Hi, our contract growers want a crop-spraying quadcopter that one person can drive out, unfold and fly, because tractors can't get into wet fields and orchards on slopes. I'd like you to design the frame and tank for it, about 3,000 a year. It carries 20 litres, hovers on 5.2 kW and flies ten minutes on a pack with the tank full. It should spray at least 4 litres a minute at 3 bar. Folded, it has to fit a pickup bed in a space of 1.4 x 0.7 m, no taller than 1 m, and folding takes no tools. Dry with its pack it stays under 30 kg, so two people can lift it.

Field life is rough. It needs 120 mm of clearance over stubble, must take a 3 g landing fully loaded, and a 50 N knock on a nozzle mustn't break anything. Tank and pack get swapped by bare hand, but the full tank has to stay in when a bounce or a turnover pulls it upward with 2 g. Everything gets hosed down afterwards, so the aircraft is rated IP65.

We buy the drives, blades, pumps, nozzles, avionics and packs. Each drive peaks at 270 N of thrust; its motor bolts down with four M4 on 40 x 55 mm, and a pair of blades sweeps 915 mm. The pack is 51.8 V, 22 Ah, 6.2 kg and 236 x 91 mm in plan, with its contacts under an overhanging head at the back. We have a general plastics and metal shop with moulding, CNC machining, sheet metal, welding and printing, and regular suppliers for castings, forgings, extrusions, composites, rubber, hollow plastics, springs, coatings and circuit boards.

---

**What the arms and legs must carry**

My mass budget is 7.7 kg of frame, 1.6 of tank, four drives of 1.75, a 6.2 kg pack and 2 kg of pumps and avionics: 24.5 kg dry, 44.5 kg with 20 litres. Hovering takes 437 N, or 109 N a rotor. Full throttle is 270 N a rotor, 2.5 times the weight in all, and that sizes the arms. A 3 g landing puts 44.5 x 9.81 x 3 / 4 = 327 N on each of four legs.

**Folding two metres into a pickup bed**

Discs of 915 mm need their motors well apart: 1,735 mm across and 1,050 mm fore and aft, which leaves 135 mm between the discs on a side. That takes arms of 744 mm from hinge to rotor, and about 810 mm to the tip of the lamp.

The hinges on one side are 394 mm apart. Folding the front arms forward and the rear ones aft would make 394 + 2 x 810 = 2,014 mm, far over the limit. Folding them toward each other at one height makes them collide. So they fold past each other at two heights, 596 and 653 mm above the floor, which leaves 17 mm between the 40 mm tubes. Folded length is 1,226 mm and width about 620 mm. The price is a fixed order: rear arms first, with their nozzle rods swung up, then the front ones beneath, then the rods down again.

At full throttle each hinge sees 270 N x 0.744 m = 200 N m. The arm is a bought carbon tube, 40 x 37 mm. At the tube's inner end, on its root, the moment is 181 N m, and the section modulus of 1,680 mm³ gives 108 MPa. An aluminium tube of the same size would weigh 346 g against 195 g, so carbon saves 0.6 kg on four arms.

**Making one tube of a folded joint**

A hinge pin and a side latch would leave play: 0.1 mm over the 44 mm lug becomes 1.7 mm at the rotor. Instead the arm's root lies in a tapered half shell on the body. Each carries half of a 46 mm trapezoidal thread, and a hand-turned sleeve screws over both. Eight turns of 6 mm free it, and it stays captive on the tube.

The root is die-cast A380, the stub forged 6082-T6. The stub sits between two nylon cheeks. Their middles are 56 mm apart, so 200 N m becomes about 3.6 kN in each. Steel dowel sleeves round the M5 screws take this shear. The 8 mm hinge pin runs in bronze bushes and steel liners.

**A body that the tank drops through**

A tank slung under a plate would have to come out past legs and crossbars. Dropped in from above, it needs a straight lift, and sitting near the centre it hardly shifts the balance as it empties. The pack stands right behind it; pumps, board and camera go in or under the nose against its weight.

A one-piece nylon body with a hole for the tank would leave two slender nylon rails. Aluminium is about twelve times as stiff as damp nylon, so two moulded housings sit on two extruded 6063 beams, 28.6 x 50.8 mm. A rear rotor's 270 N at 532 mm gives 144 N m; on 3,700 mm³ that is about 40 MPa. Each beam has one chamber for bolts and one for leads. Inside the housings, cross walls tied into cells pass the moment from one arm to the other.

The legs are 22.2 mm tubes splayed 15 degrees onto skids 573 mm apart. Even without help from the crossbar, 327 N at 128 mm bends a leg to 88 MPa at its socket.

**Holding tank and pack without tools**

The tank's shoulders rest on the beams. At 2 g upward, 21.6 kg pulls with 424 N, 212 N a side. A moulded nylon tongue on each beam's inner face leans into a pocket in the tank and stands over its ledge, so the load draws it in. It latches as the tank drops, and a finger tab below the beam releases it. A strap would do too, but someone has to remember it.

Rails in the bay hold the pack within 0.3 mm. Its contacts have 1 mm of room all round, so they carry no load, and its own latch hooks under the socket's lip.

**Rotors, nozzle rods and pumps**

The drives need 10 N m at 4,400 rpm for 270 N. Torque follows thrust, so hovering takes 10 x 109 / 270 = 4.0 N m against 4.5 rated. Power falls with the 1.5th power of thrust, to 1.18 kW a shaft, or about 5.3 kW from the pack at 90% efficiency.

Each blade pulls with 4.3 kN at full speed. It turns on a 12 mm steel sleeve that an M6 screw clamps between hub and hub plate; pressure in the 11 mm root is 33 MPa, where a bare M6 screw would double it.

Nozzle rods hang beside the arms. Two disc springs press the pivot with about 400 N, which gives roughly 0.8 N m of friction; a raised rod needs about 0.3.

Eight nozzles pass 4.8 l/min at 3 bar. One 4 l/min pump falls short of that, so there are two. Each delivers 2.4 l/min, 12 W, or 0.04 N m at 3,000 rpm before losses, against 0.19 rated.

**A dry nose and a draining tail**

Board, controller and receiver sit in the front housing behind a foam gasket, slit rubber bungs and a grommet. The rear housing holds only leads and drains through fourteen 4 mm holes. Two pairs of 8 AWG leads run forward in the beams. Full throttle draws about 400 A for seconds, 200 A a pair, within the plugs' 400 A peak. Arm leads run through stub, root and tube, with slack for folding. Hoses run outside the housings and below the arms.

**Tooling for 3,000 a year**

Fittings used in fours come to 12,000 a year, which suits moulds and dies. Housings, leg sockets and skid tees are PA6-GF30, drawn with draft. Hinge bores are cored, then reamed through both cheeks at once. The tank is blown HDPE, parted through neck, handle and sump. Threads of caps and lock sleeves are cut on a lathe, which keeps their moulds simple. The stub's forging is milled and turned all over, its half of the lock's thread included. Flat plates are lasered 5052; aluminium tubes are sawn, and drilled where a screw needs it.

**Assembly and service**

Beams with spacers and bungs go into the housings, then leg pairs are bolted up through socket, beam and housing together. Latches, shelf, battery socket and stubs follow, then the electrics and pumps. Arms are hinged on and locked, fitted with nozzles and drives, and wired. Covers, tank and pack come last. To take an arm off, open its housing's cover, unscrew its sleeve, draw one pin and free its leads and hose. With the tank out, six screws open the canopy.

**Check against the brief**

- 20 litres: an estimated 20.6 to the brim; to be tested by filling.
- Ten minutes at 5.2 kW: the power is missed, the time is to be tested. My sum gives 5.3 kW, slightly over, and 0.88 of the pack's 1.14 kWh. With drives and blades given, only a lighter aircraft would cure this, so a question to the buyer: may it hover on up to 5.6 kW, where ten minutes take 0.93 kWh?
- Spray rate: met on the ratings of nozzles and pumps, 4.8 l/min against the 4 asked.
- Folded 1.4 x 0.7 x 1 m: met, 1,226 x 620 x 868 mm, without tools.
- Under 30 kg dry: met at 24.5 kg. The ribs and steel sleeves as drawn may weigh up to 2 kg more than I budgeted, which would make it 26.5 kg and raise hovering to about 5.6 kW.
- Clearance: met, 145 mm under the radar against 120, and still 132 with the skids' foam pressed flat.
- 3 g landing: to be tested. If it lands level, the legs' 88 MPa is about half of 6063-T6's yield of 170. But the skids stand on sleeves beyond the legs, and the bending that this adds to the legs has to be worked out; the skids, sockets and tees aren't proved either.
- 50 N on a nozzle: to be tested. The rod reaches 50 MPa, but the nylon parts that hold it, twist from a knock on one nozzle, and pushes against the pivot's stop aren't proved.
- Tank at 2 g: to be tested. Swaps by hand: no tools are needed, but the pull on the tank's tabs, an estimated 13 to 31 N, is to be tested, and so is whether one person can free both while lifting.
- IP65: to be tested for the front housing and outside units. The rear housing isn't sealed, so its connectors must stand water themselves. The parts list has yet to ask that rating of them, the battery socket, the pack, the motors, the flowmeter and the arms' lamps.
- Full throttle: to be tested. I estimate 157 MPa in the hinge stub at 200 N m. Die-cast A380 yields at 160, which is too thin a margin for a part that keeps an arm on in flight. So the stub is forged in 6082-T6, whose yield of about 260 gives 260 / 157 = 1.65, at the cost of machining it all over. This is still the thinnest margin I've worked out in the frame, and needs fatigue tests. The nylon cheeks and lock sleeve carry the same moment; I still have to work out their stress, creep included, before release.
- Folded arms on rough roads: missed. The clips that hold them may let go at about 0.8 g sideways, so such roads call for a strap. An arm that swings out beside a moving pickup can hit someone, so each clip needs a catch that snaps shut over the tube and opens by hand; its strength has to be worked out for such roads, and its room checked, since the arm's hose passes about 3 mm from the clip and the other arm's loosened sleeve about 5 mm.

The clips' catches aren't in the model that follows. Until they are, I won't release it.

design.py (build123d, millimetres) builds the pieces and their assembly, and ends with product, the parts list, where each made piece names the folder of its shop programs. Its other words: bodies: what moves as one, the first standing still; joins: how the copies of a body hold; joints: a tree, each at 0 in the pose drawn; stops: copies that meet at the end of a range; followers: pushed along until they touch; cables: drawn only; order: each copy with the way it comes from, and how far; show: about six seconds of the product at work; limbs: a latch, tab or flap that bends as part of its piece; carries: the load of its use; yearly: how many are made in a year; spec: the ratings, loads, sizes and flows of such a product; drives: what moves each axis; tools: tool points with their payload; balances: it walks, flies, swims or balances. Part 1 of 4:

FILE: design.py
"""Crop-spraying quadcopter with a 20 litre tank and cross-folding arms. The nose points to -y, its left is +x."""

from collections import namedtuple
from functools import cache
from math import cos, radians, sin, tan

from build123d import *


# ---------------------------------------------------------------- sizes

# Shop
DRAFT = 1.0
FINE_DRAFT = 0.6  # long walls, cores and seats
RIB_DRAFT = 0.52
LEAD_IN = 0.5
DIE_DRAFT = 1.5
SHEET = 2.28
PILOT = {2.9: 2.3, 3.5: 2.8}  # thread-forming screws
CLEAR = {2.9: 3.2, 3: 3.4, 3.5: 3.9, 4: 4.5, 5: 5.5, 6: 6.6}

# Arms: u runs out along the arm from its hinge, v across it toward the side it folds to
End = namedtuple("End", "way y z")
FRONT, REAR = End(-1, -190, 596), End(1, 204, 653)
HINGE_X = 199
HINGE_V = 28
ARM_SWEEP = 24
ARM_FOLD = 90 + ARM_SWEEP
ARM_LENGTH = 744
ARM_D, ARM_BORE = 40, 37
PIN_D, PIN_LENGTH = 8, 60  # ISO 7379 shoulder screw
BUSH_D, BUSH_LENGTH, BUSH_FLANGE = 10, 10, 1
LUG_R, LUG_HALF = 9.5, 21.8
LOCK_D, LOCK_CORE, LOCK_PITCH, LOCK_TURNS = 46, 43.4, 6, 8  # trapezoidal thread
LOCK_CREST, LOCK_FLANK, LOCK_START, LOCK_PLAY, LOCK_RELIEF = 2.2, 30, 1.5, 0.15, 9
LOCK_FROM, STUB_TIP, TUBE_FROM, SPIGOT_END = 26, 64, 72, 125
SEAT_R = (17.6, 19.0)  # the taper in which the root lies, at u = 0 and at the stub's tip
SEAT_ROUND = 1  # where the seat runs into the stub's neck
SHELL_ARC = 170
SLEEVE_D, SLEEVE_LENGTH, SLEEVE_RIBS = 52, 62, 14
STUB_BACK = -25
STUB_BOLTS, STUB_BOSS, STUB_TAPPED = [(-17, 18), (-17, -18)], 13, 17  # M5 from above and below
STUB_RIBS = [(-4, 22), (4, 20)]  # along its neck: place and half height
STUB_TIE_TO, STUB_TIE_W, STUB_TIE_HALF = (15, -7), 8, 22  # the web that ties the shell's edges to the bolts behind it
DOWEL_D, DOWEL_SEAT, LINER_D = 8, 3, 12  # steel sleeves in the cheeks: round the stub's bolts, reaching into it, and round the hinge pin
ROOT_PIN_U, TUBE_HOLE = 100, 4.1  # pins and screws clock the tube at both ends
MAST_AT, WING_PLATE_T = (-8, 0), 3.04
TUBE_TO = ARM_LENGTH + 35
HOSE_CLIP_U, HOSE_CLIP_TURN, HOSE_D = 348, 45, 8

# Body
BELLY = 560
SIDE = 157
FACE_Y = 95  # the housings' inner faces
WALL = 3.2
BEAM_W, BEAM_H, BEAM_WALL, BEAM_HALF = 28.575, 50.8, 1.6, 163
BEAM_IN = 124
BEAM_X, BEAM_TOP = BEAM_IN + BEAM_W / 2, BELLY + BEAM_H
BEAM_PLAY = 0.2
BOLT_X, BEAM_WEB, DUCT_W = BEAM_X - 2.5, 1.2, 9.5  # a web keeps the leads' duct apart from all screws
DUCT_X = BEAM_IN + BEAM_W - BEAM_WALL - DUCT_W / 2
SPACER_D, SPACER_WALL, SPACER_SEAT, SPACER_HOLE = 7.938, 1.2, 8, 8.2
BEAM_SEAL, BEAM_SQUEEZE = 4, 0.8  # the collar of the bung in each end of a beam
WING_GAP, WING_PART, WING_FLOOR, WING_HALF = 23, 25, 26.5, 33  # heights from the arm's axis
WING_FACE, WING_BACK_V, WING_MOUTH_X = 24, -27.5, 177
NOSE, NOSE_CORNER, SHOULDER = (0, -359), (114, -325), (SIDE, -204)
NOSE_LEAN, RIM_SLOPE, FRONT_RIM = 21, 24, 642
CHEEK_X, CHEEK_TOP, CHEEK_OUT = 56, 606, 5
LOUVRES = (72, 83, 94, 105)
REAR_RIM = REAR.z + WING_HALF
HIP, HAUNCH, TAIL_ROOT, TAIL_CORNER, TAIL = (SIDE, 226), (143, 257), (54, 296), (50, 324), (4, 334)
BAY_X, BAY_Y = 119.3, 196
DOCK_X, DOCK_Y = 62, 232
BLADE_Y, DOCK_BLADE, DOCK_FLOAT = 214, (60, 6, 14), 1  # the contacts; the pack's slot is wider all round, so that they carry no load
DOCK_BOLTS = [(x, BLADE_Y) for x in (-48, 48)]
RAIL_Y, RAIL_W, RAIL_OUT, PACK_PLAY = 25, 3.4, 4.5, 0.3  # in the bay's sides, each way from the pack's middle
LATCH_Y, LATCH_T, LATCH_HALF, LATCH_ROOT, LATCH_GRIP = 239, 1.5, 12, 748, 1.8
DRAINS = [(8, 240), (45, 240), (130, 178), *((x, 203) for x in (73, 91, 110, 137))]  # at the low end of the tail, and of each cell between the cross walls
CLIP_Y, CLIP_PAD_X, CLIP_DROP, CLIP_SCREW = 122, 157.2, 27, 11.5
GUIDE_SCREW_Y, GUIDE_SCREW_Z = 85, 12
# The tank's latches, one inside each beam; heights are from the beam's underside
TANK_LATCH_HALF, TANK_LATCH_WALL, TANK_LATCH_T, TANK_LATCH_LEAN, TANK_LATCH_SWING = 20, 2, 1.6, 14, 11
TANK_LATCH_TOP, TANK_LATCH_ROOT, TANK_LATCH_NOSE, TANK_LATCH_TAB = 48, 37, -7, (13, -20)
TANK_LATCH_FIX, TANK_LATCH_SCREW, TANK_LATCH_PEG = 42.5, 8, 16  # the height of its screws and pegs, and their places each way from its middle
LATCH_PEG_D, LATCH_PEG_LENGTH = 3, 3
PARTITION_SCREWS = [(x, z) for x in (-146, 146) for z in (634, 672)]
GASKET, GASKET_FREE, COVER_WALL = 1.5, 2.4, 2.2
CANOPY_TOP = (0, -180, 774)
CANOPY_SCREWS = [(74, -324), (147, -198), (148, -104)]
COVER_TOP, HUMP_TOP, COVER_WING = 716, 733, 6.2
TAIL_DISH = (20, 300, 708)  # half width, front and floor of the recess in the cover's tail
COVER_SCREWS = [(192, 189), (172, 253), (32, 318)]
# Twin walls, tied into cells, carry the arms' 200 N m across each housing
CROSS_WALL, TIE_WALL = 4.2, 2.8
FRONT_CROSS, FRONT_CROSS_TOP, FRONT_TIES = (-238, -270), 630, (20, 56, 92)
REAR_CROSS, REAR_TIES = ((BAY_X + 2, 198), (DOCK_X + 1, 234)), (82, 101, 120)
BACK_RIBS = (0, 40, 80)
FEED_D, POWER_D, SIGNAL_D, SENSOR_D, COAX_D = 6.5, 4.5, 2.5, 3, 1.8  # leads: 8 AWG, 12 AWG and the thin ones
BUNG_D, BUNG_T, BUNG_PITCH, BUNG_GRIP = 25.5, 12, 5.5, 0.2
BUNG_FROM = {FRONT: 142, REAR: 146}
DUCT_WAYS = [(FEED_D, 13.5), (FEED_D, -13.5), (POWER_D, 5.8), (POWER_D, -5.8), (SIGNAL_D, 0)]  # from the beam's middle
GROMMET_AT, GROMMET_HOLE, GROMMET_PITCH, GROMMET_SQUEEZE = (0, -254), 20, 5.5, 0.6

# Electrics in the front housing
BOARD_Y, BOARD_Z, BOARD_SIZE, BOARD_T = -172, 573, (200, 116), 2.0
BOARD_ROUND, BOARD_HOLE = 5, 3.2
SPACERS = [(x, y) for x in (-50, 50) for y in (-50, 50)]
BOARD_SCREWS = [(x, y) for x in (-94, 94) for y in (-17, 17)]
SPACER_H = 25
Plug = namedtuple("Plug", "length width high pole hole")
EC5, QS10, XT30 = Plug(21, 10.4, 17, 5.1, 5.2), Plug(36, 16, 20, 9, 8.2), Plug(10.2, 5.2, 9, 2.5, 2.7)
DRIVES_AT = [(x, y) for y in (-36, 36) for x in (76, -76)]  # front, rear
FEEDS_AT = [(x, 0) for x in (76, -76)]
XT30_AT = [(x, -52) for x in (66, -66)]
BOARD_PORT = (14, 0)  # and its mirror image
DECK_Z = BOARD_Z + BOARD_T + SPACER_H

# Tank and battery
TANK_WALL, TANK_ROUND, TANK_BLEND = 3.0, 7, 3
TANK_BOTTOM, TANK_X, TANK_Y, TANK_CHAMFER = 304, 117, 78, 24
TANK_SIDE, TANK_END, TANK_BAND = 155, 90, 9
HANDLE_PATH = [(-42, 800), (-12, 838), (72, 838), (72, 785)]
NECK_AT, NECK_TILT = (0, -108, 809), 12
NECK_D, NECK_H = 104, 42
CAP_PITCH, CAP_RIDGE, CAP_CREST, CAP_FLANK, CAP_START = 5, 2.2, 1.4, 15, 1.2  # the trapezoidal threads of both caps
CAP_PLAY, CAP_GROOVE, CAP_RELIEF, CAP_SEAT, CAP_CHAMFER = 0.4, 1.8, 5.5, 2.5, 1.5
TANK_PAD, TANK_PAD_SLOPE = (-62, 22, 644, 664), 30
POCKET_HALF, POCKET_DEPTH, POCKET_DRAFT, LEDGE_DRAFT, LEDGE_PLAY = 26, 8, 15, 3, 1.5  # in the tank's sides, for the latches
CAP_D, CAP_H, CAP_WALL, CAP_RIBS = 114, 24, 3, 12
SUMP_D, SUMP_H, SUMP_HOLE = 44, 20, 25
TANK_FEET = [(x, y) for x in (-83, 83) for y in (-49, 49)]
FOOT_D, FOOT_H = 44, 34
BATTERY, BATTERY_Y, BATTERY_Z = (236, 91, 284), 144.5, 480
SHELF_W, SHELF_RADIUS = 116, 2.5
SHELF_FOOT, SHELF_SCREWS = 457, [(x, 465) for x in (-40, 40)]  # where the shelf hangs on the partition

# Landing gear
TRACK, SKID_LENGTH, SKID_D, SKID_WALL, TUBE_WALL = 573, 800, 19.05, 2, 1.5
FOAM_D, FOAM_LENGTH = 44, 200
SKID_Z = FOAM_D / 2
LEG_D, LEG_Y, LEG_SPLAY = 22.225, 129, 15
LEG_FROM, LEG_TO, SOCKET_MOUTH = 12, 545, 495  # along the leg from the skid's axis
LEG_BOLT = 22
CROSSBAR_Z, CROSSBAR_IN = 194, 14.5
CROSS_TEE_S = (CROSSBAR_Z - SKID_Z) / cos(radians(LEG_SPLAY))
CROSSBAR_HALF = TRACK / 2 - CROSS_TEE_S * sin(radians(LEG_SPLAY)) - CROSSBAR_IN
FITTING_WALL, EAR_OUT, EAR_HALF, SLIT = 3, 4.6, 8, 1.6
LEG_BORE, LEG_SEAT = 22.5, 0.08  # drilled after moulding, so that the slit closes on a straight bore; the leg stands in the drill's cone
TEE_RUN, TEE_BRANCH, TEE_SCREW = 44, 41, 35.5
SADDLE_X, SADDLE_H, SADDLE_HALF, SADDLE_BOLT = 36, 14, 8, 15.5
RADAR_FACE = 27  # the bracket's upright, ahead of the crossbar
RADAR_SCREWS = [(x, z) for x in (-20, 20) for z in (20, 46)]  # from the crossbar's axis
ALTIMETER_SCREWS = [(x, y) for x in (-16, 16) for y in (-15, 27)]

# Propulsion, from the point where the rotor's axis meets the arm's
CLAMP_HALF, CLAMP_WALL, CLAMP_TOP, CLAMP_SLIT = 45, 3.5, 24.5, 3
CLAMP_SCREWS, CLAMP_SCREW_Z = (-28, 0, 28), -29
CLAMP_BORE, CLAMP_SIDE = ARM_D + 0.1, 23.9
LEAD_HOLE_X, LEAD_HOLE_D = 23, 20
MOTOR_SCREWS = [(x, y) for x in (-20, 20) for y in (-27.5, 27.5)]
POD_BACK, POD_HALF, POD_TOP, POD_WALL = -100, 33, 46, 2.5
BELL_D, BELL_FROM, BELL_TOP = 104, 53, 92
SHAFT_D, BEARING_D, BEARING_W, BEARINGS_Z = 12, 28, 8, (48, 74)  # 6001
HUB_FACE, BLADE_ROOT, WASHER_T, WAVE_GAP, HUB_PLATE_T = 102, 11, 1, 0.7, 3.04
HUB_PLATE_Z = HUB_FACE + BLADE_ROOT + 2 * WASHER_T + WAVE_GAP
HUB_SCREWS = [(x, y) for x in (-8, 8) for y in (-11, 11)]
PROP_D, BLADE_PIVOT, SHANK_HALF, BLADE_DROOP = 915, 30, 13, 4
BLADE_SCREW, BLADE_SLEEVE = 6, 12  # each blade pulls with 4.3 kN at 4400 rpm, on a steel sleeve that its screw clamps solid
BLADE_ROWS = [  # from the pivot: station, leading edge, trailing edge, pitch angle, thickness
    (17, 12, -12, 0, 9), (36, 16, -19, 16, 8), (65, 24, -37, 24, 7.5), (100, 28, -47, 23, 7), (160, 26, -42, 18, 6),
    (240, 22, -33, 14, 4.8), (320, 17, -25, 11, 3.6), (390, 12, -19, 9.5, 2.6), (418, 7, -16, 9, 2), (PROP_D / 2 - BLADE_PIVOT, -3, -13, 9, 1.2)]

# Spray gear
ROD_U, ROD_V, ROD_PIVOT_Z = ARM_LENGTH - 107, -58, -16
ROD_D, ROD_TOP, ROD_BOTTOM = 15.875, -11, -152  # heights from the rod's pivot
ROD_SCREWS_Z = (-30, -144)
BRACKET_HALF, BRACKET_SCREW, BRACKET_GAP, KNUCKLE_HALF = 24, 28, 11.2, 11.28
DISC_D, DISC_T, DISC_H = 12.5, 0.7, 0.85  # two disc springs, each 1 high when free, press the ears on with about 400 N
FORK_TOP, FORK_SPAN, FORK_TIP, FORK_BOSS = -112, 200, -192, 15
TEE_AT = (0, -18.4, -134)
PUMP_AT, PUMP_EAR, PUMP_PAD, PORT_Z = (62, -185), 36, 3, 496
BELLY_GRIP, PUMP_EAR_T = 6, 3.5  # under the heads of the belly screws; the pumps' pads are squeezed to it
METER_Y, METER_SCREW = -228, (13, 19)
CAMERA_AT, CAMERA_SCREWS = (0, -326, 558), [(x, -282) for x in (-22, 22)]


# ---------------------------------------------------------------- features

X, Y, Z = Vector(1, 0, 0), Vector(0, 1, 0), Vector(0, 0, 1)


def slope(angle):
    return tan(radians(angle))


def join(*solids):
    add(list(solids))


def cut(*solids):
    add(list(solids), mode=Mode.SUBTRACT)


def trim(solid):
    add(solid, mode=Mode.INTERSECT)


def pair(*solids):
    """The features on the left, and their mirror images on the right."""
    return [*solids, *(s.mirror(Plane.YZ) for s in solids)]


def both(points):
    return [(s * x, y) for x, y in points for s in (1, -1)]


def closed(half):
    """An outline from its left half."""
    return [*half, *((-x, y) for x, y in reversed(half) if x)]


def outline(points, radius=0, plane=Plane.XY):
    """A polygon on a plane, its corners rounded."""
    turn = sum(a[0] * b[1] - a[1] * b[0] for a, b in zip(points, [*points[1:], points[0]]))
    face = Face(Wire.make_polygon(points if turn > 0 else points[::-1]))
    return plane * (face.fillet_2d(radius, face.vertices()) if radius else face)


def oblong(x0, x1, y0, y1, radius=0, plane=Plane.XY):
    return outline([(x0, y0), (x1, y0), (x1, y1), (x0, y1)], radius, plane)


def bar(a, b, width, plane=Plane.XY):
    """A round-ended strip from a to b."""
    a, b = Vector(a), Vector(b)
    along = (b - a).normalized() * (width / 2)
    side = Z.cross(along)
    return plane * Face(Wire([Edge.make_line(a - side, b - side), Edge.make_three_point_arc(b - side, b + along, b + side),
                              Edge.make_line(b + side, a + side), Edge.make_three_point_arc(a + side, a - along, a - side)]))


def level(z):
    return Plane.XY.offset(z)


def drafted(face, *heights, draft=DRAFT):
    """A face extruded to one or both sides, narrowing as it goes."""
    normal, parts = face.normal_at(), []
    for h in heights:
        body, way = Solid.extrude(face, normal * h), normal if h > 0 else -normal
        sides = [f for f in body.faces() if abs(f.normal_at().dot(way)) < 0.5]
        parts.append(body.draft(sides, Plane(face.center(), z_dir=way), draft))
    return parts[0].fuse(*parts[1:]).solid() if parts[1:] else parts[0]


def slab(face, ahead, behind=0):
    normal = face.normal_at()
    return Solid.extrude(face.moved(Location(normal * behind)), normal * (ahead - behind))


def block(x0, x1, y0, y1, z0, z1):
    return Solid.make_box(x1 - x0, y1 - y0, z1 - z0, Plane((x0, y0, z0)))


def peg(d, at, way, length, draft=0.0):
    """A cylinder from a point; with draft it narrows as it goes, with a negative draft it widens."""
    plane = Plane(at, z_dir=way)
    return Solid.make_cone(d / 2, d / 2 - length * slope(draft), length, plane) if draft else Solid.make_cylinder(d / 2, length, plane)


def mouth(d, at, way):
    """The lead-in of a bore that runs from a point."""
    return peg(d + 2 * LEAD_IN, at, way, LEAD_IN + 0.3, 45)


def pilot(screw, at, way, depth):
    """A cored hole for a thread-forming screw."""
    return peg(PILOT[screw] + depth * slope(FINE_DRAFT), at, way, depth, FINE_DRAFT)


def turned(profile, arc=360):
    """A profile of (radius, z) revolved about z."""
    return Solid.revolve(outline(profile, 0, Plane.XZ), arc, Axis.Z)


def drilled(d, bottom, top):
    """A hole along z that is full down to bottom, and ends in the drill's cone."""
    return turned([(0, bottom - d / 2 * slope(31)), (d / 2, bottom), (d / 2, top), (0, top)])


def along_arm(profile, arc=360, side=1):
    """A profile of (u, radius) revolved about x, all round or over an arc on the +y or -y side."""
    return Solid.revolve(outline(profile), arc, Axis.X).rotate(Axis.X, 90 - 90 * side - arc / 2 + 45 * (arc == 360))


def coil(section, pitch, start, count, arc=180):
    """Arcs of a right-hand thread about z, half a turn apart; the first begins on +x at z = start."""
    path = Wire([Edge.make_helix(pitch, pitch * arc / 360, section.center().X)])
    first = Solid.sweep(section, path, is_frenet=True)
    return [first.rotate(Axis.Z, 180 * k).moved(Pos(0, 0, start + k * pitch / 2)) for k in range(count)]


def hexagon(flats, z0, z1):
    r = flats / 2 / cos(radians(30))
    return slab(outline([(r * cos(radians(a)), r * sin(radians(a))) for a in range(0, 360, 60)], 0, level(z0)), z1 - z0)


def around(solid, count, start=0):
    return [solid.rotate(Axis.Z, start + k * 360 / count) for k in range(count)]


def facet(a, b, c, out=Z):
    """The plane through three corners, which faces roughly toward out."""
    a, b, c = Vector(a), Vector(b), Vector(c)
    normal = (b - a).cross(c - a).normalized()
    return a, normal if normal.dot(out) > 0 else -normal


def wall(a, b, z, lean):
    """The plane that runs from a to b at height z, counter-clockwise round its body, and leans out as it rises."""
    a, b = Vector(*a[:2], z), Vector(*b[:2], z)
    return a, (b - a).normalized().cross(Z) * cos(radians(lean)) - Z * sin(radians(lean))


def shifted(plane, by):
    return plane[0] + plane[1] * by, plane[1]


def floor(z):
    return Vector(0, 0, z), -Z


def roof(z):
    return Vector(0, 0, z), Z


def faceted(planes, inset=0.0, mirrored=True):
    """What is left of a block after a cut along each plane and its mirror image; inset moves all of them inward."""
    body = block(-500, 500, -500, 500, -500, 1000)
    for point, normal in planes:
        for s in (1, -1) if mirrored and abs(normal.X) > 1e-6 else (1,):
            at, out = (Vector(s * v.X, v.Y, v.Z) for v in (point, normal))
            body = body.split(Plane(at - out * inset, z_dir=out), Keep.BOTTOM)
    return body.clean().solid()


def on_arm(end, u, v):
    """Where a point of a left arm lies in plan."""
    c, s = cos(radians(ARM_SWEEP)), sin(radians(ARM_SWEEP))
    return HINGE_X + u * c + (v - HINGE_V) * s, end.y + end.way * (u * s - (v - HINGE_V) * c)


def on_leg(s):
    """A point of the left leg's axis, s from the skid."""
    return Vector(TRACK / 2, 0, SKID_Z) + LEG_UP * s


LEG_UP = Vector(-sin(radians(LEG_SPLAY)), 0, cos(radians(LEG_SPLAY)))
LEG_OUT = Y.cross(LEG_UP)


# ---------------------------------------------------------------- housings and covers

def wing_corners(end):
    """A wing in plan: far root, far corner, the two corners at the hinge, near root."""
    return [(132, on_arm(end, WING_FACE, WING_BACK_V)[1] - 9 * end.way), on_arm(end, WING_FACE, WING_BACK_V),
            on_arm(end, WING_FACE, 32), on_arm(end, 8, 46), (SIDE - 3, end.y - 48 * end.way), (132, end.y - 48 * end.way)]


def wing_plan(end, z, inset=0.0):
    face = outline(wing_corners(end), 0, level(z))
    face = Face(face.outer_wire().offset_2d(-inset, Kind.INTERSECTION)) if inset else face
    face = face if face.normal_at().Z > 0 else -face
    return face.fillet_2d(max(2.5 - inset, 1), face.vertices())


def wing_slot(end):
    """The gap between a wing's cheeks, which opens sideways, and its mouth on the side to which the arm folds."""
    (x0, y0), (x1, y1) = wing_corners(end)[:2]
    far = lambda x: y0 + (y1 - y0) * (x - x0) / (x1 - x0) - end.way * (WALL - 0.4)
    near = lambda x, wide: end.y - end.way * (wide + (x - HINGE_X) * slope(FINE_DRAFT))
    half = lambda x: WING_GAP + (x - HINGE_X) * slope(FINE_DRAFT)
    section = lambda x, wide: oblong(*sorted((near(x, wide), far(x))), end.z - half(x), end.z + half(x), 0, Plane.YZ.offset(x)).outer_wire()
    return [Solid.make_loft([section(x, wide) for x in (start, 300)], ruled=True) for start, wide in ((125, 24), (WING_MOUTH_X, 42))]


def lead_at(end):
    # Where an arm's leads pass the side wall
    return on_arm(end, STUB_BACK - 6, 0)


def lead_hole(end):
    x, y = lead_at(end)
    return peg(25, (x + 14, y, end.z), -X, 39, FINE_DRAFT)


def wing(end, screws=()):
    """Two ribbed cheeks that hold a hinge stub and the hinge pin."""
    depth, pin = WING_HALF - WING_FLOOR, (HINGE_X, end.y)
    bolts = [on_arm(end, *b) for b in STUB_BOLTS]
    ribs = [((3, HINGE_V - 6), (3, WING_BACK_V + 0.5)), ((6, HINGE_V - 3), (WING_FACE - 1.5, 12)), ((3, -8), (WING_FACE - 1.5, -8))]
    with BuildPart() as p:
        join(drafted(wing_plan(end, end.z + WING_PART), WING_HALF - WING_PART, -WING_HALF - WING_PART, draft=FINE_DRAFT))
        cut(*wing_slot(end))
        for up in (1, -1):
            base = end.z + up * WING_FLOOR
            cut(drafted(wing_plan(end, end.z + up * WING_HALF, WALL), -up * depth))
            join(*(drafted(bar(on_arm(end, *a), on_arm(end, *b), 2, level(base)), up * 3) for a, b in ribs))
            join(peg(LINER_D + 7, (*pin, base), Z * up, PIN_LENGTH / 2 - WING_FLOOR, DRAFT), *(peg(DOWEL_D + 6, (*b, base), Z * up, depth, DRAFT) for b in bolts))
        join(*(peg(7, (*s, end.z + WING_FLOOR), Z, depth, DRAFT) for s in screws))
        pocket = [(x, end.y - y * end.way) for x, y in ((145, 26), (WING_MOUTH_X - 2.4, 26), (WING_MOUTH_X - 2.4, 31.4), (SIDE - 4, 44), (145, 44))]
        cut(drafted(outline(pocket, 1.5, level(end.z - WING_FLOOR - 0.5)), WING_FLOOR + WING_GAP + 0.5, draft=FINE_DRAFT))
    return p.part.solid()


def wing_seats(end):
    """Diameter, place and half height of the bores that are reamed through both cheeks in one jig."""
    return [(LINER_D, (HINGE_X, end.y), PIN_LENGTH / 2), *((DOWEL_D, on_arm(end, *b), WING_HALF) for b in STUB_BOLTS)]


def wing_holes(end):
    """As they are cored."""
    return [h for d, at, top in wing_seats(end) for up in (1, -1)
            for h in (peg(d - 0.4, (*at, end.z + up * top), Z * -up, 12, FINE_DRAFT), mouth(d, (*at, end.z + up * top), Z * -up))]


def reamed(moulding, end):
    with BuildPart() as p:
        join(moulding)
        cut(*pair(*(peg(d, (*at, end.z - top), Z, 2 * top) for d, at, top in wing_seats(end))))
    return p.part


def beam_channel(end):
    """Open below and at both ends; the beam bears on its ceiling, and the collar of its bung seals all round."""
    span = sorted((end.way * 80, end.way * (BEAM_HALF + BEAM_SEAL - 0.5)))
    return drafted(oblong(BEAM_IN - BEAM_PLAY, BEAM_IN + BEAM_W + BEAM_PLAY, *span, 0, level(BEAM_TOP)), -BEAM_H - 1, draft=-FINE_DRAFT)


def beam_box(end, inner):
    span = sorted((end.way * 80, end.way * (BEAM_HALF + BEAM_SEAL - 0.6)))
    return drafted(oblong(inner, SIDE + 5, *span, 0, level(BELLY - 1)), BEAM_H + 1 + WALL + 0.8, draft=FINE_DRAFT)


def beam_holes(end):
    spots = [(BOLT_X, end.way * LEG_Y + s * LEG_BOLT, BEAM_TOP) for s in (1, -1)]
    return [h for at in spots for h in (peg(SPACER_HOLE, at, Z, 5, FINE_DRAFT), mouth(SPACER_HOLE, at, Z))]


def clip_z(end):
    """The height of the screws of the clip on this housing, which holds the other housing's arm."""
    return REAR.z - CLIP_DROP if end is FRONT else FRONT.z + CLIP_DROP


def clip_pad(end):
    z = clip_z(end) + 2 * end.way
    return drafted(oblong(end.way * CLIP_Y - 17.5, end.way * CLIP_Y + 17.5, z - 16, z + 16, 3, Plane.YZ.offset(SIDE - 1.5)), CLIP_PAD_X - SIDE + 1.5, draft=5)


def nut_traps(end):
    # Ribs inside the wall that keep the clip's nuts from turning
    deck = BEAM_TOP + WALL
    ribs = [end.way * CLIP_Y + s + k for s in (-CLIP_SCREW, CLIP_SCREW) for k in (-3.7, 3.7)]
    return [drafted(bar((SIDE - WALL - 2.5, y), (SIDE, y), 1.8, level(deck)), clip_z(end) + 3 - deck, draft=FINE_DRAFT) for y in ribs]


def clip_holes(end):
    return [peg(CLEAR[3], (CLIP_PAD_X, end.way * CLIP_Y + s, clip_z(end)), -X, 5.5) for s in (-CLIP_SCREW, CLIP_SCREW)]


def rib(a, b, width, foot, top):
    return drafted(bar(a, b, width, level(foot)), top - foot, draft=RIB_DRAFT)


def rim_z(y):
    return FRONT_RIM + max(SHOULDER[1] - y, 0) * slope(RIM_SLOPE)


def above_rim(lift=0.0):
    profile = [(-400, rim_z(-400) + lift), (SHOULDER[1], FRONT_RIM + lift), (-60, FRONT_RIM + lift), (-60, 900), (-400, 900)]
    return slab(outline(profile, 0, Plane.YZ.offset(-300)), 600)


FRONT_PLAN = [NOSE, NOSE_CORNER, SHOULDER, (SIDE, -FACE_Y), (0, -FACE_Y)]
FRONT_PART = FRONT.z + WING_PART
NOSE_TOP = Vector(*NOSE, rim_z(NOSE[1]))
NOSE_FACE = facet(NOSE_TOP, NOSE_TOP + Vector(0, 100 * slope(NOSE_LEAN), -100), (*NOSE_CORNER, rim_z(NOSE_CORNER[1])), -Y)


def cheek_top(out):
    """The upright face in which a cheek that stands so far off the nose runs out."""
    point, normal = shifted(NOSE_FACE, out)
    edge = [(x, point.Y - (normal.X * (x - point.X) + normal.Z * (CHEEK_TOP - point.Z)) / normal.Y) for x in (0, 100)]
    return wall(*edge, CHEEK_TOP, 2)


@cache
def front_tub(inset=0.0):
    """The front housing's outside, or with an inset its room."""
    edges = list(zip(FRONT_PLAN[1:], FRONT_PLAN[2:]))
    sides = [wall(a, b, FRONT_PART, lean) for (a, b), lean in zip(edges, (6, FINE_DRAFT, FINE_DRAFT))]
    sides += [wall(a, b, FRONT_PART, FINE_DRAFT if inset else -FINE_DRAFT) for a, b in (edges[:1] if inset else edges)]
    cheek = [shifted(NOSE_FACE, CHEEK_OUT), cheek_top(CHEEK_OUT), wall((CHEEK_X, 0), (CHEEK_X, -1), CHEEK_TOP, 2), wall((1, -240), (0, -240), BELLY, 2)]
    with BuildPart() as p:
        join(faceted([shifted(NOSE_FACE, -1.2 * bool(inset)), *sides, floor(BELLY), roof(730 + 2 * inset)], inset))
        join(*pair(faceted([*cheek, sides[0], sides[3], floor(BELLY), roof(650)], inset, mirrored=False)))
    return p.part.solid()


@cache
def front_room():
    with BuildPart() as p:
        join(front_tub(WALL))
        cut(*pair(beam_box(FRONT, BEAM_IN - WALL - 0.8)))
    return p.part.solid()


def floor_bosses():
    # Place, diameter, top, and the hole from above (+) or below (-) with its depth
    px, py = PUMP_AT
    return [*(((x, BOARD_Y + y), 8, BOARD_Z, 3.92, 7.5) for x, y in SPACERS),
            *(((x, BOARD_Y + y), 6, BOARD_Z, PILOT[2.9], 10) for x, y in BOARD_SCREWS),
            *((at, 7, BELLY + 11, PILOT[3.5], -9) for at in [*both([(px, py - PUMP_EAR), (px, py + PUMP_EAR), (METER_SCREW[0], METER_Y + METER_SCREW[1])]), *CAMERA_SCREWS])]


def canopy_seat(y):
    """Where the canopy's screw bosses bear on the housing's."""
    return rim_z(y) - 2


def bung_seat(inset=0.0):
    """The block round a front arm's bung, on which a canopy boss stands."""
    x, y, r = BUNG_FROM[FRONT] - 1.5, lead_at(FRONT)[1], 15.5
    barrel = peg(2 * r, (x - 10, y, FRONT.z), X, 36)
    if inset:
        pocket = [(x - 4.6 + inset, y - r + 1.8), (x + 2.4, y - r + 1.8), (SIDE - 3.5, y + r - 1.8), (x - 0.4 + inset, y + r - 1.8)]
        return drafted(outline(pocket, 0.8, level(BELLY - 1)), 33, draft=FINE_DRAFT) - barrel
    plan = outline([(x - 5, y - r - 1), (SIDE + 2, y - r - 1), (SIDE + 2, y + r + 1), (x, y + r + 1)], 1, level(BELLY + 2))
    return drafted(plan, 60) & (barrel + block(100, 200, y - 20, y + 20, BELLY, FRONT.z + 4))


@cache
def front_moulding():
    with BuildPart() as p:
        join(front_tub())
        # The recessed panel of the nose, and the louvres on the cheeks
        panel = [(-NOSE_FACE[1] * 1.8 + NOSE_FACE[0], -NOSE_FACE[1]), wall((-0.5, 0), (-0.5, -1), 700, 0), wall((104, -1), (104, 0), 690, -4),
                 facet((0, -400, rim_z(-400) - 14), (0, -300, rim_z(-300) - 14), (-1, -300, rim_z(-300) - 14)), floor(BELLY - 1)]
        recess = faceted(panel, mirrored=False) & block(0, 200, -420, -250, 500, 800)
        cheeks = faceted([cheek_top(CHEEK_OUT), wall((CHEEK_X, 0), (CHEEK_X, -1), CHEEK_TOP, 2), shifted(NOSE_FACE, 9), floor(500), roof(700)], mirrored=False)
        cut(*pair(recess - cheeks))
        join(*pair(*(faceted([shifted(NOSE_FACE, CHEEK_OUT + 2), shifted(cheek_top(CHEEK_OUT), -0.3), floor(577), roof(CHEEK_TOP + 4), (NOSE_FACE[0] + NOSE_FACE[1] * 3, -NOSE_FACE[1]),
                              wall((x + 2.5, -1), (x + 2.5, 0), CHEEK_TOP, 2), wall((x - 2.5, 0), (x - 2.5, -1), CHEEK_TOP, 2)], mirrored=False) for x in LOUVRES)))
        join(*pair(wing(FRONT), clip_pad(FRONT)))
        cut(front_room())
        # Ribs and bosses
        deck = BEAM_TOP + WALL
        inside = [drafted(bar((BEAM_IN - 1.5, -FACE_Y), (BEAM_IN - 1.5, -BEAM_HALF + 1), 2.2, level(deck)), FRONT_RIM - 2 - deck, draft=FINE_DRAFT),
                  *(drafted(bar((BEAM_IN - 1.5, y), (SIDE, y), 2.2, level(deck)), FRONT_RIM - 3 - deck, draft=FINE_DRAFT) for y in (-CLIP_Y, -CLIP_Y - CLIP_SCREW - 3.9, -BEAM_HALF + 2)),
                  *nut_traps(FRONT),
                  *(drafted(bar((x, -290), (x, -FACE_Y), 2.2, level(BELLY + 2)), 6) for x in (32, 108)),
                  drafted(bar((-5, -185), (BUNG_FROM[FRONT] - 8, -185), 2.2, level(BELLY + 2)), 5.5),
                  *(rib((-5, y), (SIDE + 3, y), wide, BELLY + 2, FRONT_CROSS_TOP) for y, wide in zip(FRONT_CROSS, (CROSS_WALL, TIE_WALL + 0.4))),
                  *(rib((x, FRONT_CROSS[0]), (x, FRONT_CROSS[1]), TIE_WALL, BELLY + 2, FRONT_CROSS_TOP - 1) for x in FRONT_TIES),
                  *(rib((x, -FACE_Y), (x, -FACE_Y - 13), TIE_WALL, BELLY + 2, FRONT_RIM - 3) for x in BACK_RIBS), bung_seat(),
                  peg(5.8, (*CANOPY_SCREWS[0], canopy_seat(CANOPY_SCREWS[0][1])), -Z, 45, -FINE_DRAFT),
                  peg(5.8, (*CANOPY_SCREWS[1], canopy_seat(CANOPY_SCREWS[1][1])), -Z, 32, -FINE_DRAFT),
                  rib((CANOPY_SCREWS[1][0] + 1, CANOPY_SCREWS[1][1]), (SIDE, CANOPY_SCREWS[1][1]), 2.2, FRONT.z + 12, FRONT_RIM - 8),
                  peg(5.8, (*CANOPY_SCREWS[2], canopy_seat(CANOPY_SCREWS[2][1])), -Z, 28, -FINE_DRAFT)]
        join(*pair(*(s & front_tub(WALL - 1) for s in inside)))
        join(*(peg(d, (*at, top), -Z, top - BELLY - 2, -DRAFT) for at, d, top, _, _ in floor_bosses()))
        cut(above_rim(), *pair(beam_channel(FRONT)))
        # Holes
        cut(*pair(*wing_holes(FRONT), *beam_holes(FRONT), *clip_holes(FRONT), lead_hole(FRONT),
                  peg(MAST_BORE, (*on_arm(FRONT, *MAST_AT), FRONT.z + WING_GAP - 1), Z, 8),
                  *(pilot(2.9, (x, y, canopy_seat(y)), -Z, 18) for x, y in CANOPY_SCREWS),
                  bung_seat(3)))
        cut(*(peg(d + 0.1, (*at, top), -Z, deep, FINE_DRAFT) if deep > 0 else peg(d + 0.1, (*at, BELLY), Z, -deep, FINE_DRAFT) for at, _, top, d, deep in floor_bosses()))
        cut(peg(GROMMET_HOLE, (*GROMMET_AT, BELLY), Z, WALL, DRAFT))
    return p.part


@cache
def make_front_housing():
    return reamed(front_moulding(), FRONT)


def front_skirt(inset, lean=DRAFT):
    """The upright band round the front housing's rim."""
    tops = [rim_z(a[1]) for a in FRONT_PLAN]
    return [shifted(wall(a, b, z, -lean), -inset) for a, b, z in zip(FRONT_PLAN, FRONT_PLAN[1:], [tops[0], tops[2], tops[2], tops[2]])]


@cache
def make_gasket():  # foam tape laid along the rim
    with BuildPart() as p:
        join(faceted([*front_skirt(0.2, 0), floor(600), roof(800)]))
        cut(faceted([*front_skirt(3.2, 0), floor(590), roof(810)]), above_rim(GASKET_FREE))
        trim(above_rim())
    return p.part


CANOPY_BACK = facet(CANOPY_TOP, (0, -FACE_Y, FRONT_RIM + 8), (1, -FACE_Y, FRONT_RIM + 8))


@cache
def canopy_body(inset=0.0):
    nose, corner = NOSE_TOP + Z * 7, Vector(*NOSE_CORNER, rim_z(NOSE_CORNER[1]) + 7)
    top = facet(nose, corner, CANOPY_TOP)
    side = facet(corner, (*SHOULDER, FRONT_RIM + 10), (98, -168, 756))
    return faceted([*front_skirt(-0.5), top, side, CANOPY_BACK, floor(620 - 2 * inset)], inset)


SEAT_T = 2.5  # under a cover screw's head


def well(x, y, z):
    """The sunk seat of a cover's screw."""
    return peg(6, (x, y, z), Z, 50, -DRAFT)


@cache
def make_canopy():
    with BuildPart() as p:
        join(canopy_body())
        fillet([e for e in p.edges() if e.center().Z > 625], 1.5)
        cut(canopy_body(COVER_WALL))
        trim(above_rim(GASKET))
        for x, y in both(CANOPY_SCREWS):
            join(peg(8.4, (x, y, canopy_seat(y)), Z, 40, -DRAFT) & canopy_body(1))
            cut(well(x, y, canopy_seat(y) + SEAT_T), peg(CLEAR[2.9], (x, y, canopy_seat(y)), Z, 3))
    return p.part


REAR_PLAN = [(0, FACE_Y), (SIDE, FACE_Y), HIP, HAUNCH, TAIL_ROOT]
TAIL_PLAN = [(TAIL_ROOT[0] + 4, 268), TAIL_CORNER, TAIL, (0, TAIL[1])]
REAR_PART = REAR.z + WING_PART


@cache
def rear_tub(inset=0.0):
    edges, tail = list(zip(REAR_PLAN, REAR_PLAN[1:])), list(zip(TAIL_PLAN, TAIL_PLAN[1:]))
    bottom = [floor(BELLY), facet((0, 168, BELLY), (0, 335, 622), (1, 168, BELLY), -Z), roof(REAR_RIM + 2 * inset)]
    upper = lambda sides: [] if inset else [wall(a, b, REAR_PART, -FINE_DRAFT) for a, b in sides]
    with BuildPart() as p:
        join(faceted([*(wall(a, b, REAR_PART, lean) for (a, b), lean in zip(edges, (FINE_DRAFT, FINE_DRAFT, FINE_DRAFT, 8))), *upper(edges), *bottom, wall((1, 300), (0, 300), REAR_PART, 8)], inset))
        join(faceted([*(wall(a, b, REAR_PART, lean) for (a, b), lean in zip(tail, (3, 18, 18))), *upper(tail), *bottom, wall((0, 260), (1, 260), REAR_PART, 1)], inset))
    return p.part.solid()


def bay(grown=0.0):
    """The battery's bay and, behind it, the room under the socket's roof; both are open below."""
    shaft = drafted(oblong(-BAY_X - grown, BAY_X + grown, 70, BAY_Y + grown, 3 + grown, level(REAR_RIM + 5)), -140, draft=-FINE_DRAFT)
    dock = drafted(oblong(-DOCK_X - grown, DOCK_X + grown, 180, DOCK_Y + grown, 3 + grown, level(REAR_RIM - 4 + 3 * grown)), -135, draft=-FINE_DRAFT)
    return [shaft, dock]


@cache
def rear_room():
    with BuildPart() as p:
        join(rear_tub(WALL))
        cut(*bay(WALL - 0.2), *pair(beam_box(REAR, BAY_X - 2)))
    return p.part.solid()


def partition_holes():
    return [peg(CLEAR[3], (x, FACE_Y - 1, z), Y, 6) for x, z in PARTITION_SCREWS]


def rails():
    """Two ribs on the bay's left side guide the pack; their tops are ramps."""
    face, ribs = BAY_X - RAIL_OUT, [BATTERY_Y + s * RAIL_Y for s in (1, -1)]
    ramp = slab(outline([(face, 500), (face, REAR_PART), (BAY_X, REAR_RIM), (BAY_X + 5, REAR_RIM), (BAY_X + 5, 500)], 0, Plane.XZ), -300)
    plans = [oblong(face, BAY_X + 2.6, y - RAIL_W / 2, y + RAIL_W / 2, 0, level(REAR_PART)) for y in ribs]
    return [(drafted(plan, -100, draft=RIB_DRAFT) + slab(plan, REAR_RIM - REAR_PART)) & ramp for plan in plans]


def rear_floor(y):
    return BELLY + max(y - 168, 0) * 62 / 167


@cache
def rear_moulding():
    with BuildPart() as p:
        join(rear_tub())
        join(*pair(wing(REAR, COVER_SCREWS[:2]), clip_pad(REAR)))
        cut(rear_room())
        deck, (x, z) = BEAM_TOP + WALL, PARTITION_SCREWS[2]  # the lower nuts of the partition are trapped too
        inside = [*(drafted(bar((BAY_X + 2, y), (SIDE, y), 2.3, level(deck)), REAR_RIM - 10 - deck, draft=FINE_DRAFT) for y in (CLIP_Y, 140, BEAM_HALF - 2)),
                  *nut_traps(REAR), *(drafted(bar((x + k, FACE_Y), (x + k, FACE_Y + WALL + 2.5), 2, level(deck)), z + 3 - deck, draft=FINE_DRAFT) for k in (-3.7, 3.7)),
                  *(rib((x0, y), (SIDE + 3, y), CROSS_WALL, rear_floor(y) + 1, REAR_RIM - 2) for x0, y in REAR_CROSS),
                  *(rib((x0, REAR_CROSS[0][1]), (x0, REAR_CROSS[1][1]), TIE_WALL + 0.6, rear_floor(BAY_Y), REAR_RIM - 3) for x0 in REAR_TIES),
                  drafted(bar((20, DOCK_Y + 2), (20, 330), 2.6, level(580)), 70, draft=FINE_DRAFT),
                  peg(7, (*COVER_SCREWS[2], REAR_RIM), -Z, 62, -FINE_DRAFT)]
        join(*pair(*(s & rear_tub(WALL - 1.2) if s.bounding_box().max.Z < REAR_RIM - 1 else s & rear_tub() for s in inside)))
        cut(*bay(), *pair(beam_channel(REAR)))
        join(*pair(*rails()))
        cut(*pair(*wing_holes(REAR), *beam_holes(REAR), *clip_holes(REAR), lead_hole(REAR),
                  *(pilot(2.9, (*s, REAR_RIM), -Z, 8.5) for s in COVER_SCREWS), peg(4, (*COVER_SCREWS[2], REAR_RIM - 11), -Z, 70, -FINE_DRAFT)))
        cut(*partition_holes(), *(peg(CLEAR[4], (*b, REAR_RIM), -Z, 5) for b in DOCK_BOLTS))
        cut(*(peg(4, (x, y, rear_floor(y) - 2), Z, 8, DRAFT) for x, y in both(DRAINS)))
    return p.part


@cache
def make_rear_housing():
    return reamed(rear_moulding(), REAR)


@cache
def cover_body(inset=0.0):
    """The rear cover's outside, or with an inset its hollow."""
    edges, tail = list(zip(REAR_PLAN, REAR_PLAN[1:])), list(zip(TAIL_PLAN, TAIL_PLAN[1:]))
    under = floor(REAR_RIM - 2 * inset)
    skirt = lambda sides: [shifted(wall(a, b, REAR_RIM, -2), 0.3) for a, b in sides]
    bevel = lambda sides, lean: [wall(a, b, REAR_RIM + 8, -lean) for a, b in sides]
    recess = [(-BAY_X - 1 - inset, 60), (BAY_X + 1 + inset, 60), (BAY_X + 1 + inset, 216 + 0.7 * inset), (DOCK_X + 0.3 * inset, 244 + inset), (-DOCK_X - 0.3 * inset, 244 + inset), (-BAY_X - 1 - inset, 216 + 0.7 * inset)]
    with BuildPart() as p:
        join(faceted([*skirt(edges), *bevel(edges[1:], 30), facet((0, FACE_Y, COVER_TOP - 6), (1, FACE_Y, COVER_TOP - 6), (0, 250, COVER_TOP)), roof(COVER_TOP + 1), under, wall((1, 300), (0, 300), REAR_RIM, -2)], inset))
        join(faceted([*skirt(tail), *bevel(tail[:1], 14), *bevel(tail[1:], 38), roof(HUMP_TOP), under, wall((0, 225), (1, 225), REAR_RIM, -2)], inset))
        join(*pair(drafted(wing_plan(REAR, REAR_RIM - inset, inset - 0.3), COVER_WING, draft=2)))
        cut(drafted(outline(recess, 3 + inset, level(REAR_RIM + COVER_WALL - 2 * inset)), 60, draft=-2))
        cut(drafted(oblong(-TAIL_DISH[0] - inset, TAIL_DISH[0] + inset, TAIL_DISH[1] - inset, 360, 2 + inset, level(TAIL_DISH[2] - inset)), 40, draft=-5))
    return p.part.solid()


def cable_way():  # for the socket's cables
    return drafted(oblong(-33, 33, DOCK_Y, 252, 0, level(REAR_RIM + 20)), -21, draft=-2)


@cache
def make_rear_cover():
    with BuildPart() as p:
        join(cover_body())
        cut(cover_body(COVER_WALL))
        cut(slab(outline(closed([(BAY_X + 0.5, 60), (BAY_X + 0.5, BAY_Y + 0.5), (DOCK_X - 1, BAY_Y + 0.5), (DOCK_X - 1, DOCK_Y + 2)]), 0, level(REAR_RIM - 1)), 4))
        cut(cable_way())
        for x, y in both(COVER_SCREWS):
            join(peg(8.6, (x, y, REAR_RIM), Z, 50, -DRAFT) & cover_body() - cover_body().moved(Pos(0, 0, 60)))
            cut(well(x, y, REAR_RIM + SEAT_T), peg(CLEAR[2.9], (x, y, REAR_RIM), Z, 3))
    return p.part


def plate_corners():
    (_, _), far, near, tip, root, _ = wing_corners(FRONT)
    return [(146.5, far[1] + 7), far, near, tip, (SIDE + 1.5, root[1] - 2.5), (SIDE + 1.5, SHOULDER[1])]

@cache
def make_wing_plate():
    with BuildPart() as p:
        with BuildSketch():
            Polygon(*plate_corners(), align=None)
            fillet(vertices(), 4)
            with Locations(*(on_arm(FRONT, *b) for b in STUB_BOLTS)):
                Circle(CLEAR[5] / 2, mode=Mode.SUBTRACT)
            with Locations(on_arm(FRONT, *MAST_AT)):
                Circle(4.2, mode=Mode.SUBTRACT)
            with Locations((HINGE_X, FRONT.y)):
                Circle(7, mode=Mode.SUBTRACT)
        extrude(amount=WING_PLATE_T)
    return p.part


MAST_D, MAST_FOOT, MAST_H, MAST_BORE, MAST_THREAD, MAST_STUD = 11, 15, 47, 4.2, 8, 8  # the bore passes an MMCX plug


@cache
def make_mast():
    r, t = MAST_D / 2, MAST_THREAD / 2
    with BuildPart() as p:
        with BuildSketch(Plane.XZ):
            Polygon((MAST_BORE / 2, -MAST_STUD), (t - 0.6, -MAST_STUD), (t, -MAST_STUD + 0.6), (t, -2), (t - 0.8, -2), (t - 0.8, 0), (MAST_FOOT / 2, 0), (MAST_FOOT / 2, 4), (r, 6), (r, MAST_H),
                    (t - 0.8, MAST_H), (t - 0.8, MAST_H + 2), (t, MAST_H + 2), (t, MAST_H + MAST_STUD - 0.6), (t - 0.6, MAST_H + MAST_STUD), (MAST_BORE / 2, MAST_H + MAST_STUD), align=None)
        revolve(axis=Axis.Z)
    return p.part


@cache
def beam_section():
    """Two chambers: the inner one, toward -x, takes bolts and screws, the outer one the leads."""
    high, wide = BEAM_H - 2 * BEAM_WALL, BEAM_W - 2 * BEAM_WALL - BEAM_WEB - DUCT_W
    with BuildSketch() as s:
        RectangleRounded(BEAM_W, BEAM_H, 2)
        with Locations((DUCT_X - BEAM_X, 0)):
            RectangleRounded(DUCT_W, high, 1, mode=Mode.SUBTRACT)
        with Locations((BEAM_WALL + (wide - BEAM_W) / 2, 0)):
            RectangleRounded(wide, high, 1, mode=Mode.SUBTRACT)
    return s.sketch.face()


BEAM_LATCH_HOLES = [(d, (-BEAM_W / 2, s * y, TANK_LATCH_FIX - BEAM_H / 2))
                    for d, y in ((PILOT[2.9], TANK_LATCH_SCREW), (LATCH_PEG_D + 0.3, TANK_LATCH_PEG)) for s in (1, -1)]


@cache
def make_beam():
    with BuildPart() as p:
        extrude(Plane.XZ * beam_section(), amount=BEAM_HALF, both=True)
        with Locations(*((BOLT_X - BEAM_X, a * LEG_Y + b * LEG_BOLT) for a in (1, -1) for b in (1, -1))):
            Hole(SPACER_SEAT / 2)
        cut(*(peg(PILOT[3.5], (-BEAM_W / 2, a * GUIDE_SCREW_Y, b * GUIDE_SCREW_Z), X, 4) for a in (1, -1) for b in (1, -1)))
        cut(*(peg(d, at, X, 4) for d, at in BEAM_LATCH_HOLES))
    return p.part


SPACER_PROUD = 3.95
SPACER_LENGTH = BEAM_H + 2 * SPACER_PROUD


def make_beam_spacer():  # bonded through the beam, it locates housing and leg socket and keeps the bolt from crushing them
    return tube(SPACER_D, SPACER_WALL, 0, SPACER_LENGTH)


@cache
def make_beam_bung():
    # Its collar lies on the beam's end at z = 0, and its plugs point down. A knife slit to each hole lets the lead in
    half, high = BEAM_W / 2 + BEAM_SQUEEZE + 0.5, BEAM_H / 2 + BEAM_SQUEEZE
    with BuildPart() as p:
        join(slab(oblong(-half, half, -high, high, 0.6), BEAM_SEAL + 0.5))
        for chamber in beam_section().inner_wires():
            box = chamber.bounding_box()
            join(drafted(oblong(box.min.X - 0.3, box.max.X + 0.3, box.min.Y - 0.3, box.max.Y + 0.3, 1.2), -6, draft=4))
            if box.min.X < 0:
                cut(drafted(oblong(box.min.X + 2.5, box.max.X - 2.5, box.min.Y + 2.5, box.max.Y - 2.5, 1, level(-6)), 7, draft=3))
        cut(*(peg(d - BUNG_GRIP, (DUCT_X - BEAM_X, z, -7), Z, 13) for d, z in DUCT_WAYS))
    return p.part


BUNG_WAYS = [(POWER_D, BUNG_PITCH, 0), (POWER_D, -BUNG_PITCH, 0), (SIGNAL_D, 0, -BUNG_PITCH), (COAX_D, 0, BUNG_PITCH)]


@cache
def make_bung():  # seals each of an arm's leads; slit like the beams' bungs, it goes on after them
    with BuildPart() as p:
        join(peg(BUNG_D, (0, 0, 0), Z, BUNG_T, 2))
        chamfer(p.edges().sort_by(Axis.Z)[-1], 1)
        cut(*(peg(d - BUNG_GRIP, (x, y, 0), Z, BUNG_T) for d, x, y in BUNG_WAYS))
    return p.part


GUIDE_HALF, GUIDE_EAR = 20, 3


@cache
def make_tank_guide():
    """Fills a corner between beam and tank; the beam's face is x = 0."""
    reach, start = BEAM_IN - TANK_X + TANK_CHAMFER - 6, TANK_Y - TANK_CHAMFER - 2
    with BuildPart() as p:
        join(drafted(outline([(0, start - 3), (0, 77), (-reach, 77), (-reach, start + reach - 3)], 0.8), GUIDE_HALF, -GUIDE_HALF, draft=FINE_DRAFT))
        join(drafted(oblong(-GUIDE_EAR - 0.2, 0, 70, 91, 0.8), GUIDE_HALF, -GUIDE_HALF, draft=FINE_DRAFT))
        for up in (1, -1):
            cut(drafted(outline([(-2.6, start + 3.2), (-2.6, 74.4), (start - 73.8, 74.4)], 1, level(up * GUIDE_HALF)), up * (1.2 - GUIDE_HALF)))
        cut(*(peg(CLEAR[3.5], (0, GUIDE_SCREW_Y, s * GUIDE_SCREW_Z), -X, 4) for s in (1, -1)))
    return p.part


def tongue_x(z, inward=0.0):
    """The back of a tank latch's tongue at a height, or a face so far inward of it."""
    return (z - TANK_LATCH_ROOT) * slope(TANK_LATCH_LEAN) - inward / cos(radians(TANK_LATCH_LEAN))


LATCH_NOSE_X = tongue_x(TANK_LATCH_NOSE, TANK_LATCH_T)


def heel_z(x):
    """The underside of a tank latch's heel, which lies parallel to the tank's ledge."""
    return TANK_LATCH_NOSE - (x - LATCH_NOSE_X) * slope(LEDGE_DRAFT)


@cache
def tank_latch_section():
    """Foot, tongue, nose, heel and tab. The heel meets the beam's underside before the tongue is bent too far."""
    t, (tab, tip), instep = TANK_LATCH_WALL, TANK_LATCH_TAB, TANK_LATCH_NOSE + TANK_LATCH_WALL
    knee = TANK_LATCH_ROOT - (t + tongue_x(TANK_LATCH_ROOT, TANK_LATCH_T)) / slope(TANK_LATCH_LEAN)
    corners = [(-t, TANK_LATCH_TOP, 0), (-t, knee, 10), (LATCH_NOSE_X, TANK_LATCH_NOSE, 0.6), (tab, heel_z(tab), 1), (tab, tip, 0),
               (tab + t, tip, 1), (tab + t, heel_z(tab) + t, 1 + t), (tongue_x(instep), instep, 1), (0, TANK_LATCH_ROOT, 0), (0, TANK_LATCH_TOP, 0)]
    with BuildSketch() as s:
        add(outline([(x, z) for x, z, _ in corners]))
        for x, z, radius in corners:
            if radius:
                fillet(s.vertices().sort_by_distance((x, z))[0], radius)
    return Plane.XZ * s.sketch.face()


@cache
def make_tank_latch():
    """A sprung tongue that leans into the tank's pocket and stands over its ledge; a finger pulls it out by the tab under the beam.

    The beam's face is x = 0, and its underside z = 0.
    """
    half, t, (tab, tip) = TANK_LATCH_HALF, TANK_LATCH_WALL, TANK_LATCH_TAB
    with BuildPart() as p:
        extrude(tank_latch_section(), amount=half, both=True)
        trim(drafted(oblong(-half, half, tip - 1, TANK_LATCH_TOP + 1, 0, Plane.YZ.offset(LATCH_NOSE_X)), tab + t + 1 - LATCH_NOSE_X))
        join(*(peg(LATCH_PEG_D, (0, s * TANK_LATCH_PEG, TANK_LATCH_FIX), X, LATCH_PEG_LENGTH, DRAFT) for s in (1, -1)))
        chamfer(p.edges(Select.LAST).filter_by(GeomType.CIRCLE).group_by(Axis.X)[-1], LEAD_IN)
        cut(*(peg(CLEAR[2.9], (0, s * TANK_LATCH_SCREW, TANK_LATCH_FIX), -X, t) for s in (1, -1)))
    return p.part


CLIP_REACH, CLIP_HALF, CLIP_JAW, CLIP_FOOT, CLIP_FINGER = HINGE_X + HINGE_V - CLIP_PAD_X, 7, 14, 3, 3.7
CLIP_THROAT, CLIP_WAIST = 68, 71  # where the fork's inner and outer arcs end, in degrees from its mouth


@cache
def make_arm_clip():
    """A sprung fork on a ribbed neck, whose throat is 3 narrower than the tube. The tube lies along y at the origin."""
    r, t, foot = ARM_D / 2 + 0.05, CLIP_FINGER, -CLIP_REACH
    at = lambda radius, a: Vector(radius * cos(radians(a)), 0, radius * sin(radians(a)))
    throat, waist, lip, lip_back = at(r, CLIP_THROAT), at(r + t, CLIP_WAIST), Vector(22, 0, 21.5), Vector(20.6, 0, 24.3)
    finger = [Edge.make_three_point_arc(throat, (13, 0, 18.7), lip), Edge.make_line(lip, lip_back), Edge.make_three_point_arc(lip_back, (13, 0, 22.3), waist)]
    back = [Edge.make_three_point_arc(at(k, a), at(k, 180), at(k, -a)) for k, a in ((r, CLIP_THROAT), (r + t, CLIP_WAIST))]
    fork = Face(Wire([*back, *finger, *(e.mirror(Plane.XY) for e in finger)]))
    neck = [(foot + 2, -43), (foot + 14, -38), (-15.6, -15.6), (-19.8, 9.4), (foot + 24, -4), (foot + 2, -15)]
    pockets = [[(foot + 3.4, -40), (foot + 13, -36), (foot + 22, -30.7), (foot + 22, -7.6), (foot + 3.4, -16.9)], [(foot + 24.2, -29.4), (-19.6, -15), (-24, -4), (-24, 4.2), (foot + 24.2, -6.5)]]
    with BuildPart() as p:
        join(drafted(outline(neck, 1, Plane.XZ), CLIP_HALF - 0.5, 0.5 - CLIP_HALF))
        for s in (1, -1):
            cut(*(drafted(outline(k, 1, Plane.XZ.offset(s * CLIP_HALF)), s * (1.2 - CLIP_HALF)) for k in pockets))
        cut(peg(2 * r + 2, (0, -10, 0), Y, 20))
        join(drafted(fork, CLIP_JAW, -CLIP_JAW, draft=FINE_DRAFT))
        join(drafted(oblong(foot - 1, foot + CLIP_FOOT + 0.1, -CLIP_DROP - 17, -CLIP_DROP + 13, 0.6, Plane.XZ), 16.5, -16.5, draft=FINE_DRAFT))
        cut(block(foot - 2, foot, -20, 20, -60, 0), *(peg(CLEAR[3], (foot, s, -CLIP_DROP), X, 5) for s in (-CLIP_SCREW, CLIP_SCREW)))
    return p.part


def vent_slots(centres, length, width):
    with BuildSketch() as s:
        with Locations(*centres):
            SlotOverall(length, width)
    return s.sketch


PARTITION = Pos(0, FACE_Y, REAR_PART) * Rot(90 + FINE_DRAFT, 0, 0) * Pos(0, -REAR_PART)
TONGUE_SLOT, TONGUE_SLOTS_Z = (80, 24), (500, 532, 564, 596)


@cache
def make_partition():
    """Drawn flat; y is the height. Its tongue carries the front of the battery's shelf."""
    with BuildPart() as p:
        with BuildSketch():
            add(outline(closed([(SHELF_W / 2, SHELF_FOOT), (SHELF_W / 2, 620), (156, 620), (156, 682)]), 4))
            add(vent_slots([(0, z) for z in TONGUE_SLOTS_Z], *TONGUE_SLOT), mode=Mode.SUBTRACT)
            with Locations(*SHELF_SCREWS):
                Circle(CLEAR[4] / 2, mode=Mode.SUBTRACT)
            add(vent_slots([(x, z) for x in (-90, -30, 30, 90) for z in (640, 662)], 40, 9), mode=Mode.SUBTRACT)
            with Locations(*PARTITION_SCREWS):
                Circle(CLEAR[3] / 2, mode=Mode.SUBTRACT)
        extrude(amount=SHEET)
    return p.part


def bent(path, width, radius=SHELF_RADIUS):
    """A strip of sheet along a centre line of (y, z), with round bends."""
    with BuildPart() as p:
        with BuildSketch(Plane.YZ):
            with BuildLine():
                FilletPolyline(*path, radius=radius + SHEET / 2)
            trace(line_width=SHEET)
        extrude(amount=width / 2, both=True)
    return p.part


SHELF_Y = BAY_Y - SHELF_RADIUS - SHEET / 2
SHELF_PATH = [*((FACE_Y + SHEET / 2 + (REAR_PART - z) * slope(FINE_DRAFT), z) for z in (SHELF_FOOT, BATTERY_Z - SHEET / 2)),
              (SHELF_Y, BATTERY_Z - SHEET / 2), (SHELF_Y, REAR_RIM + SHEET / 2), (DOCK_Y - 1, REAR_RIM + SHEET / 2)]
SHELF_SLOT, SHELF_SLOTS_Y, SHELF_SLOTS_Z = (76, 12), (120, BATTERY_Y, 169), (510, 545, 580, 615, 650)


@cache
def make_shelf():  # hangs at its front on the partition and at its back on the socket's roof
    with BuildPart() as p:
        join(bent(SHELF_PATH, SHELF_W))
        extrude(level(BATTERY_Z) * vent_slots([(0, y) for y in SHELF_SLOTS_Y], *SHELF_SLOT), amount=5, both=True, mode=Mode.SUBTRACT)
        extrude(Plane.XZ.offset(-SHELF_Y) * vent_slots([(0, z) for z in SHELF_SLOTS_Z], *SHELF_SLOT), amount=5, both=True, mode=Mode.SUBTRACT)
        cut(*(peg(CLEAR[4], (*b, REAR_RIM), Z, 5) for b in DOCK_BOLTS), *(PARTITION * peg(CLEAR[4], (*s, 1), -Z, 5) for s in SHELF_SCREWS))
    return p.part
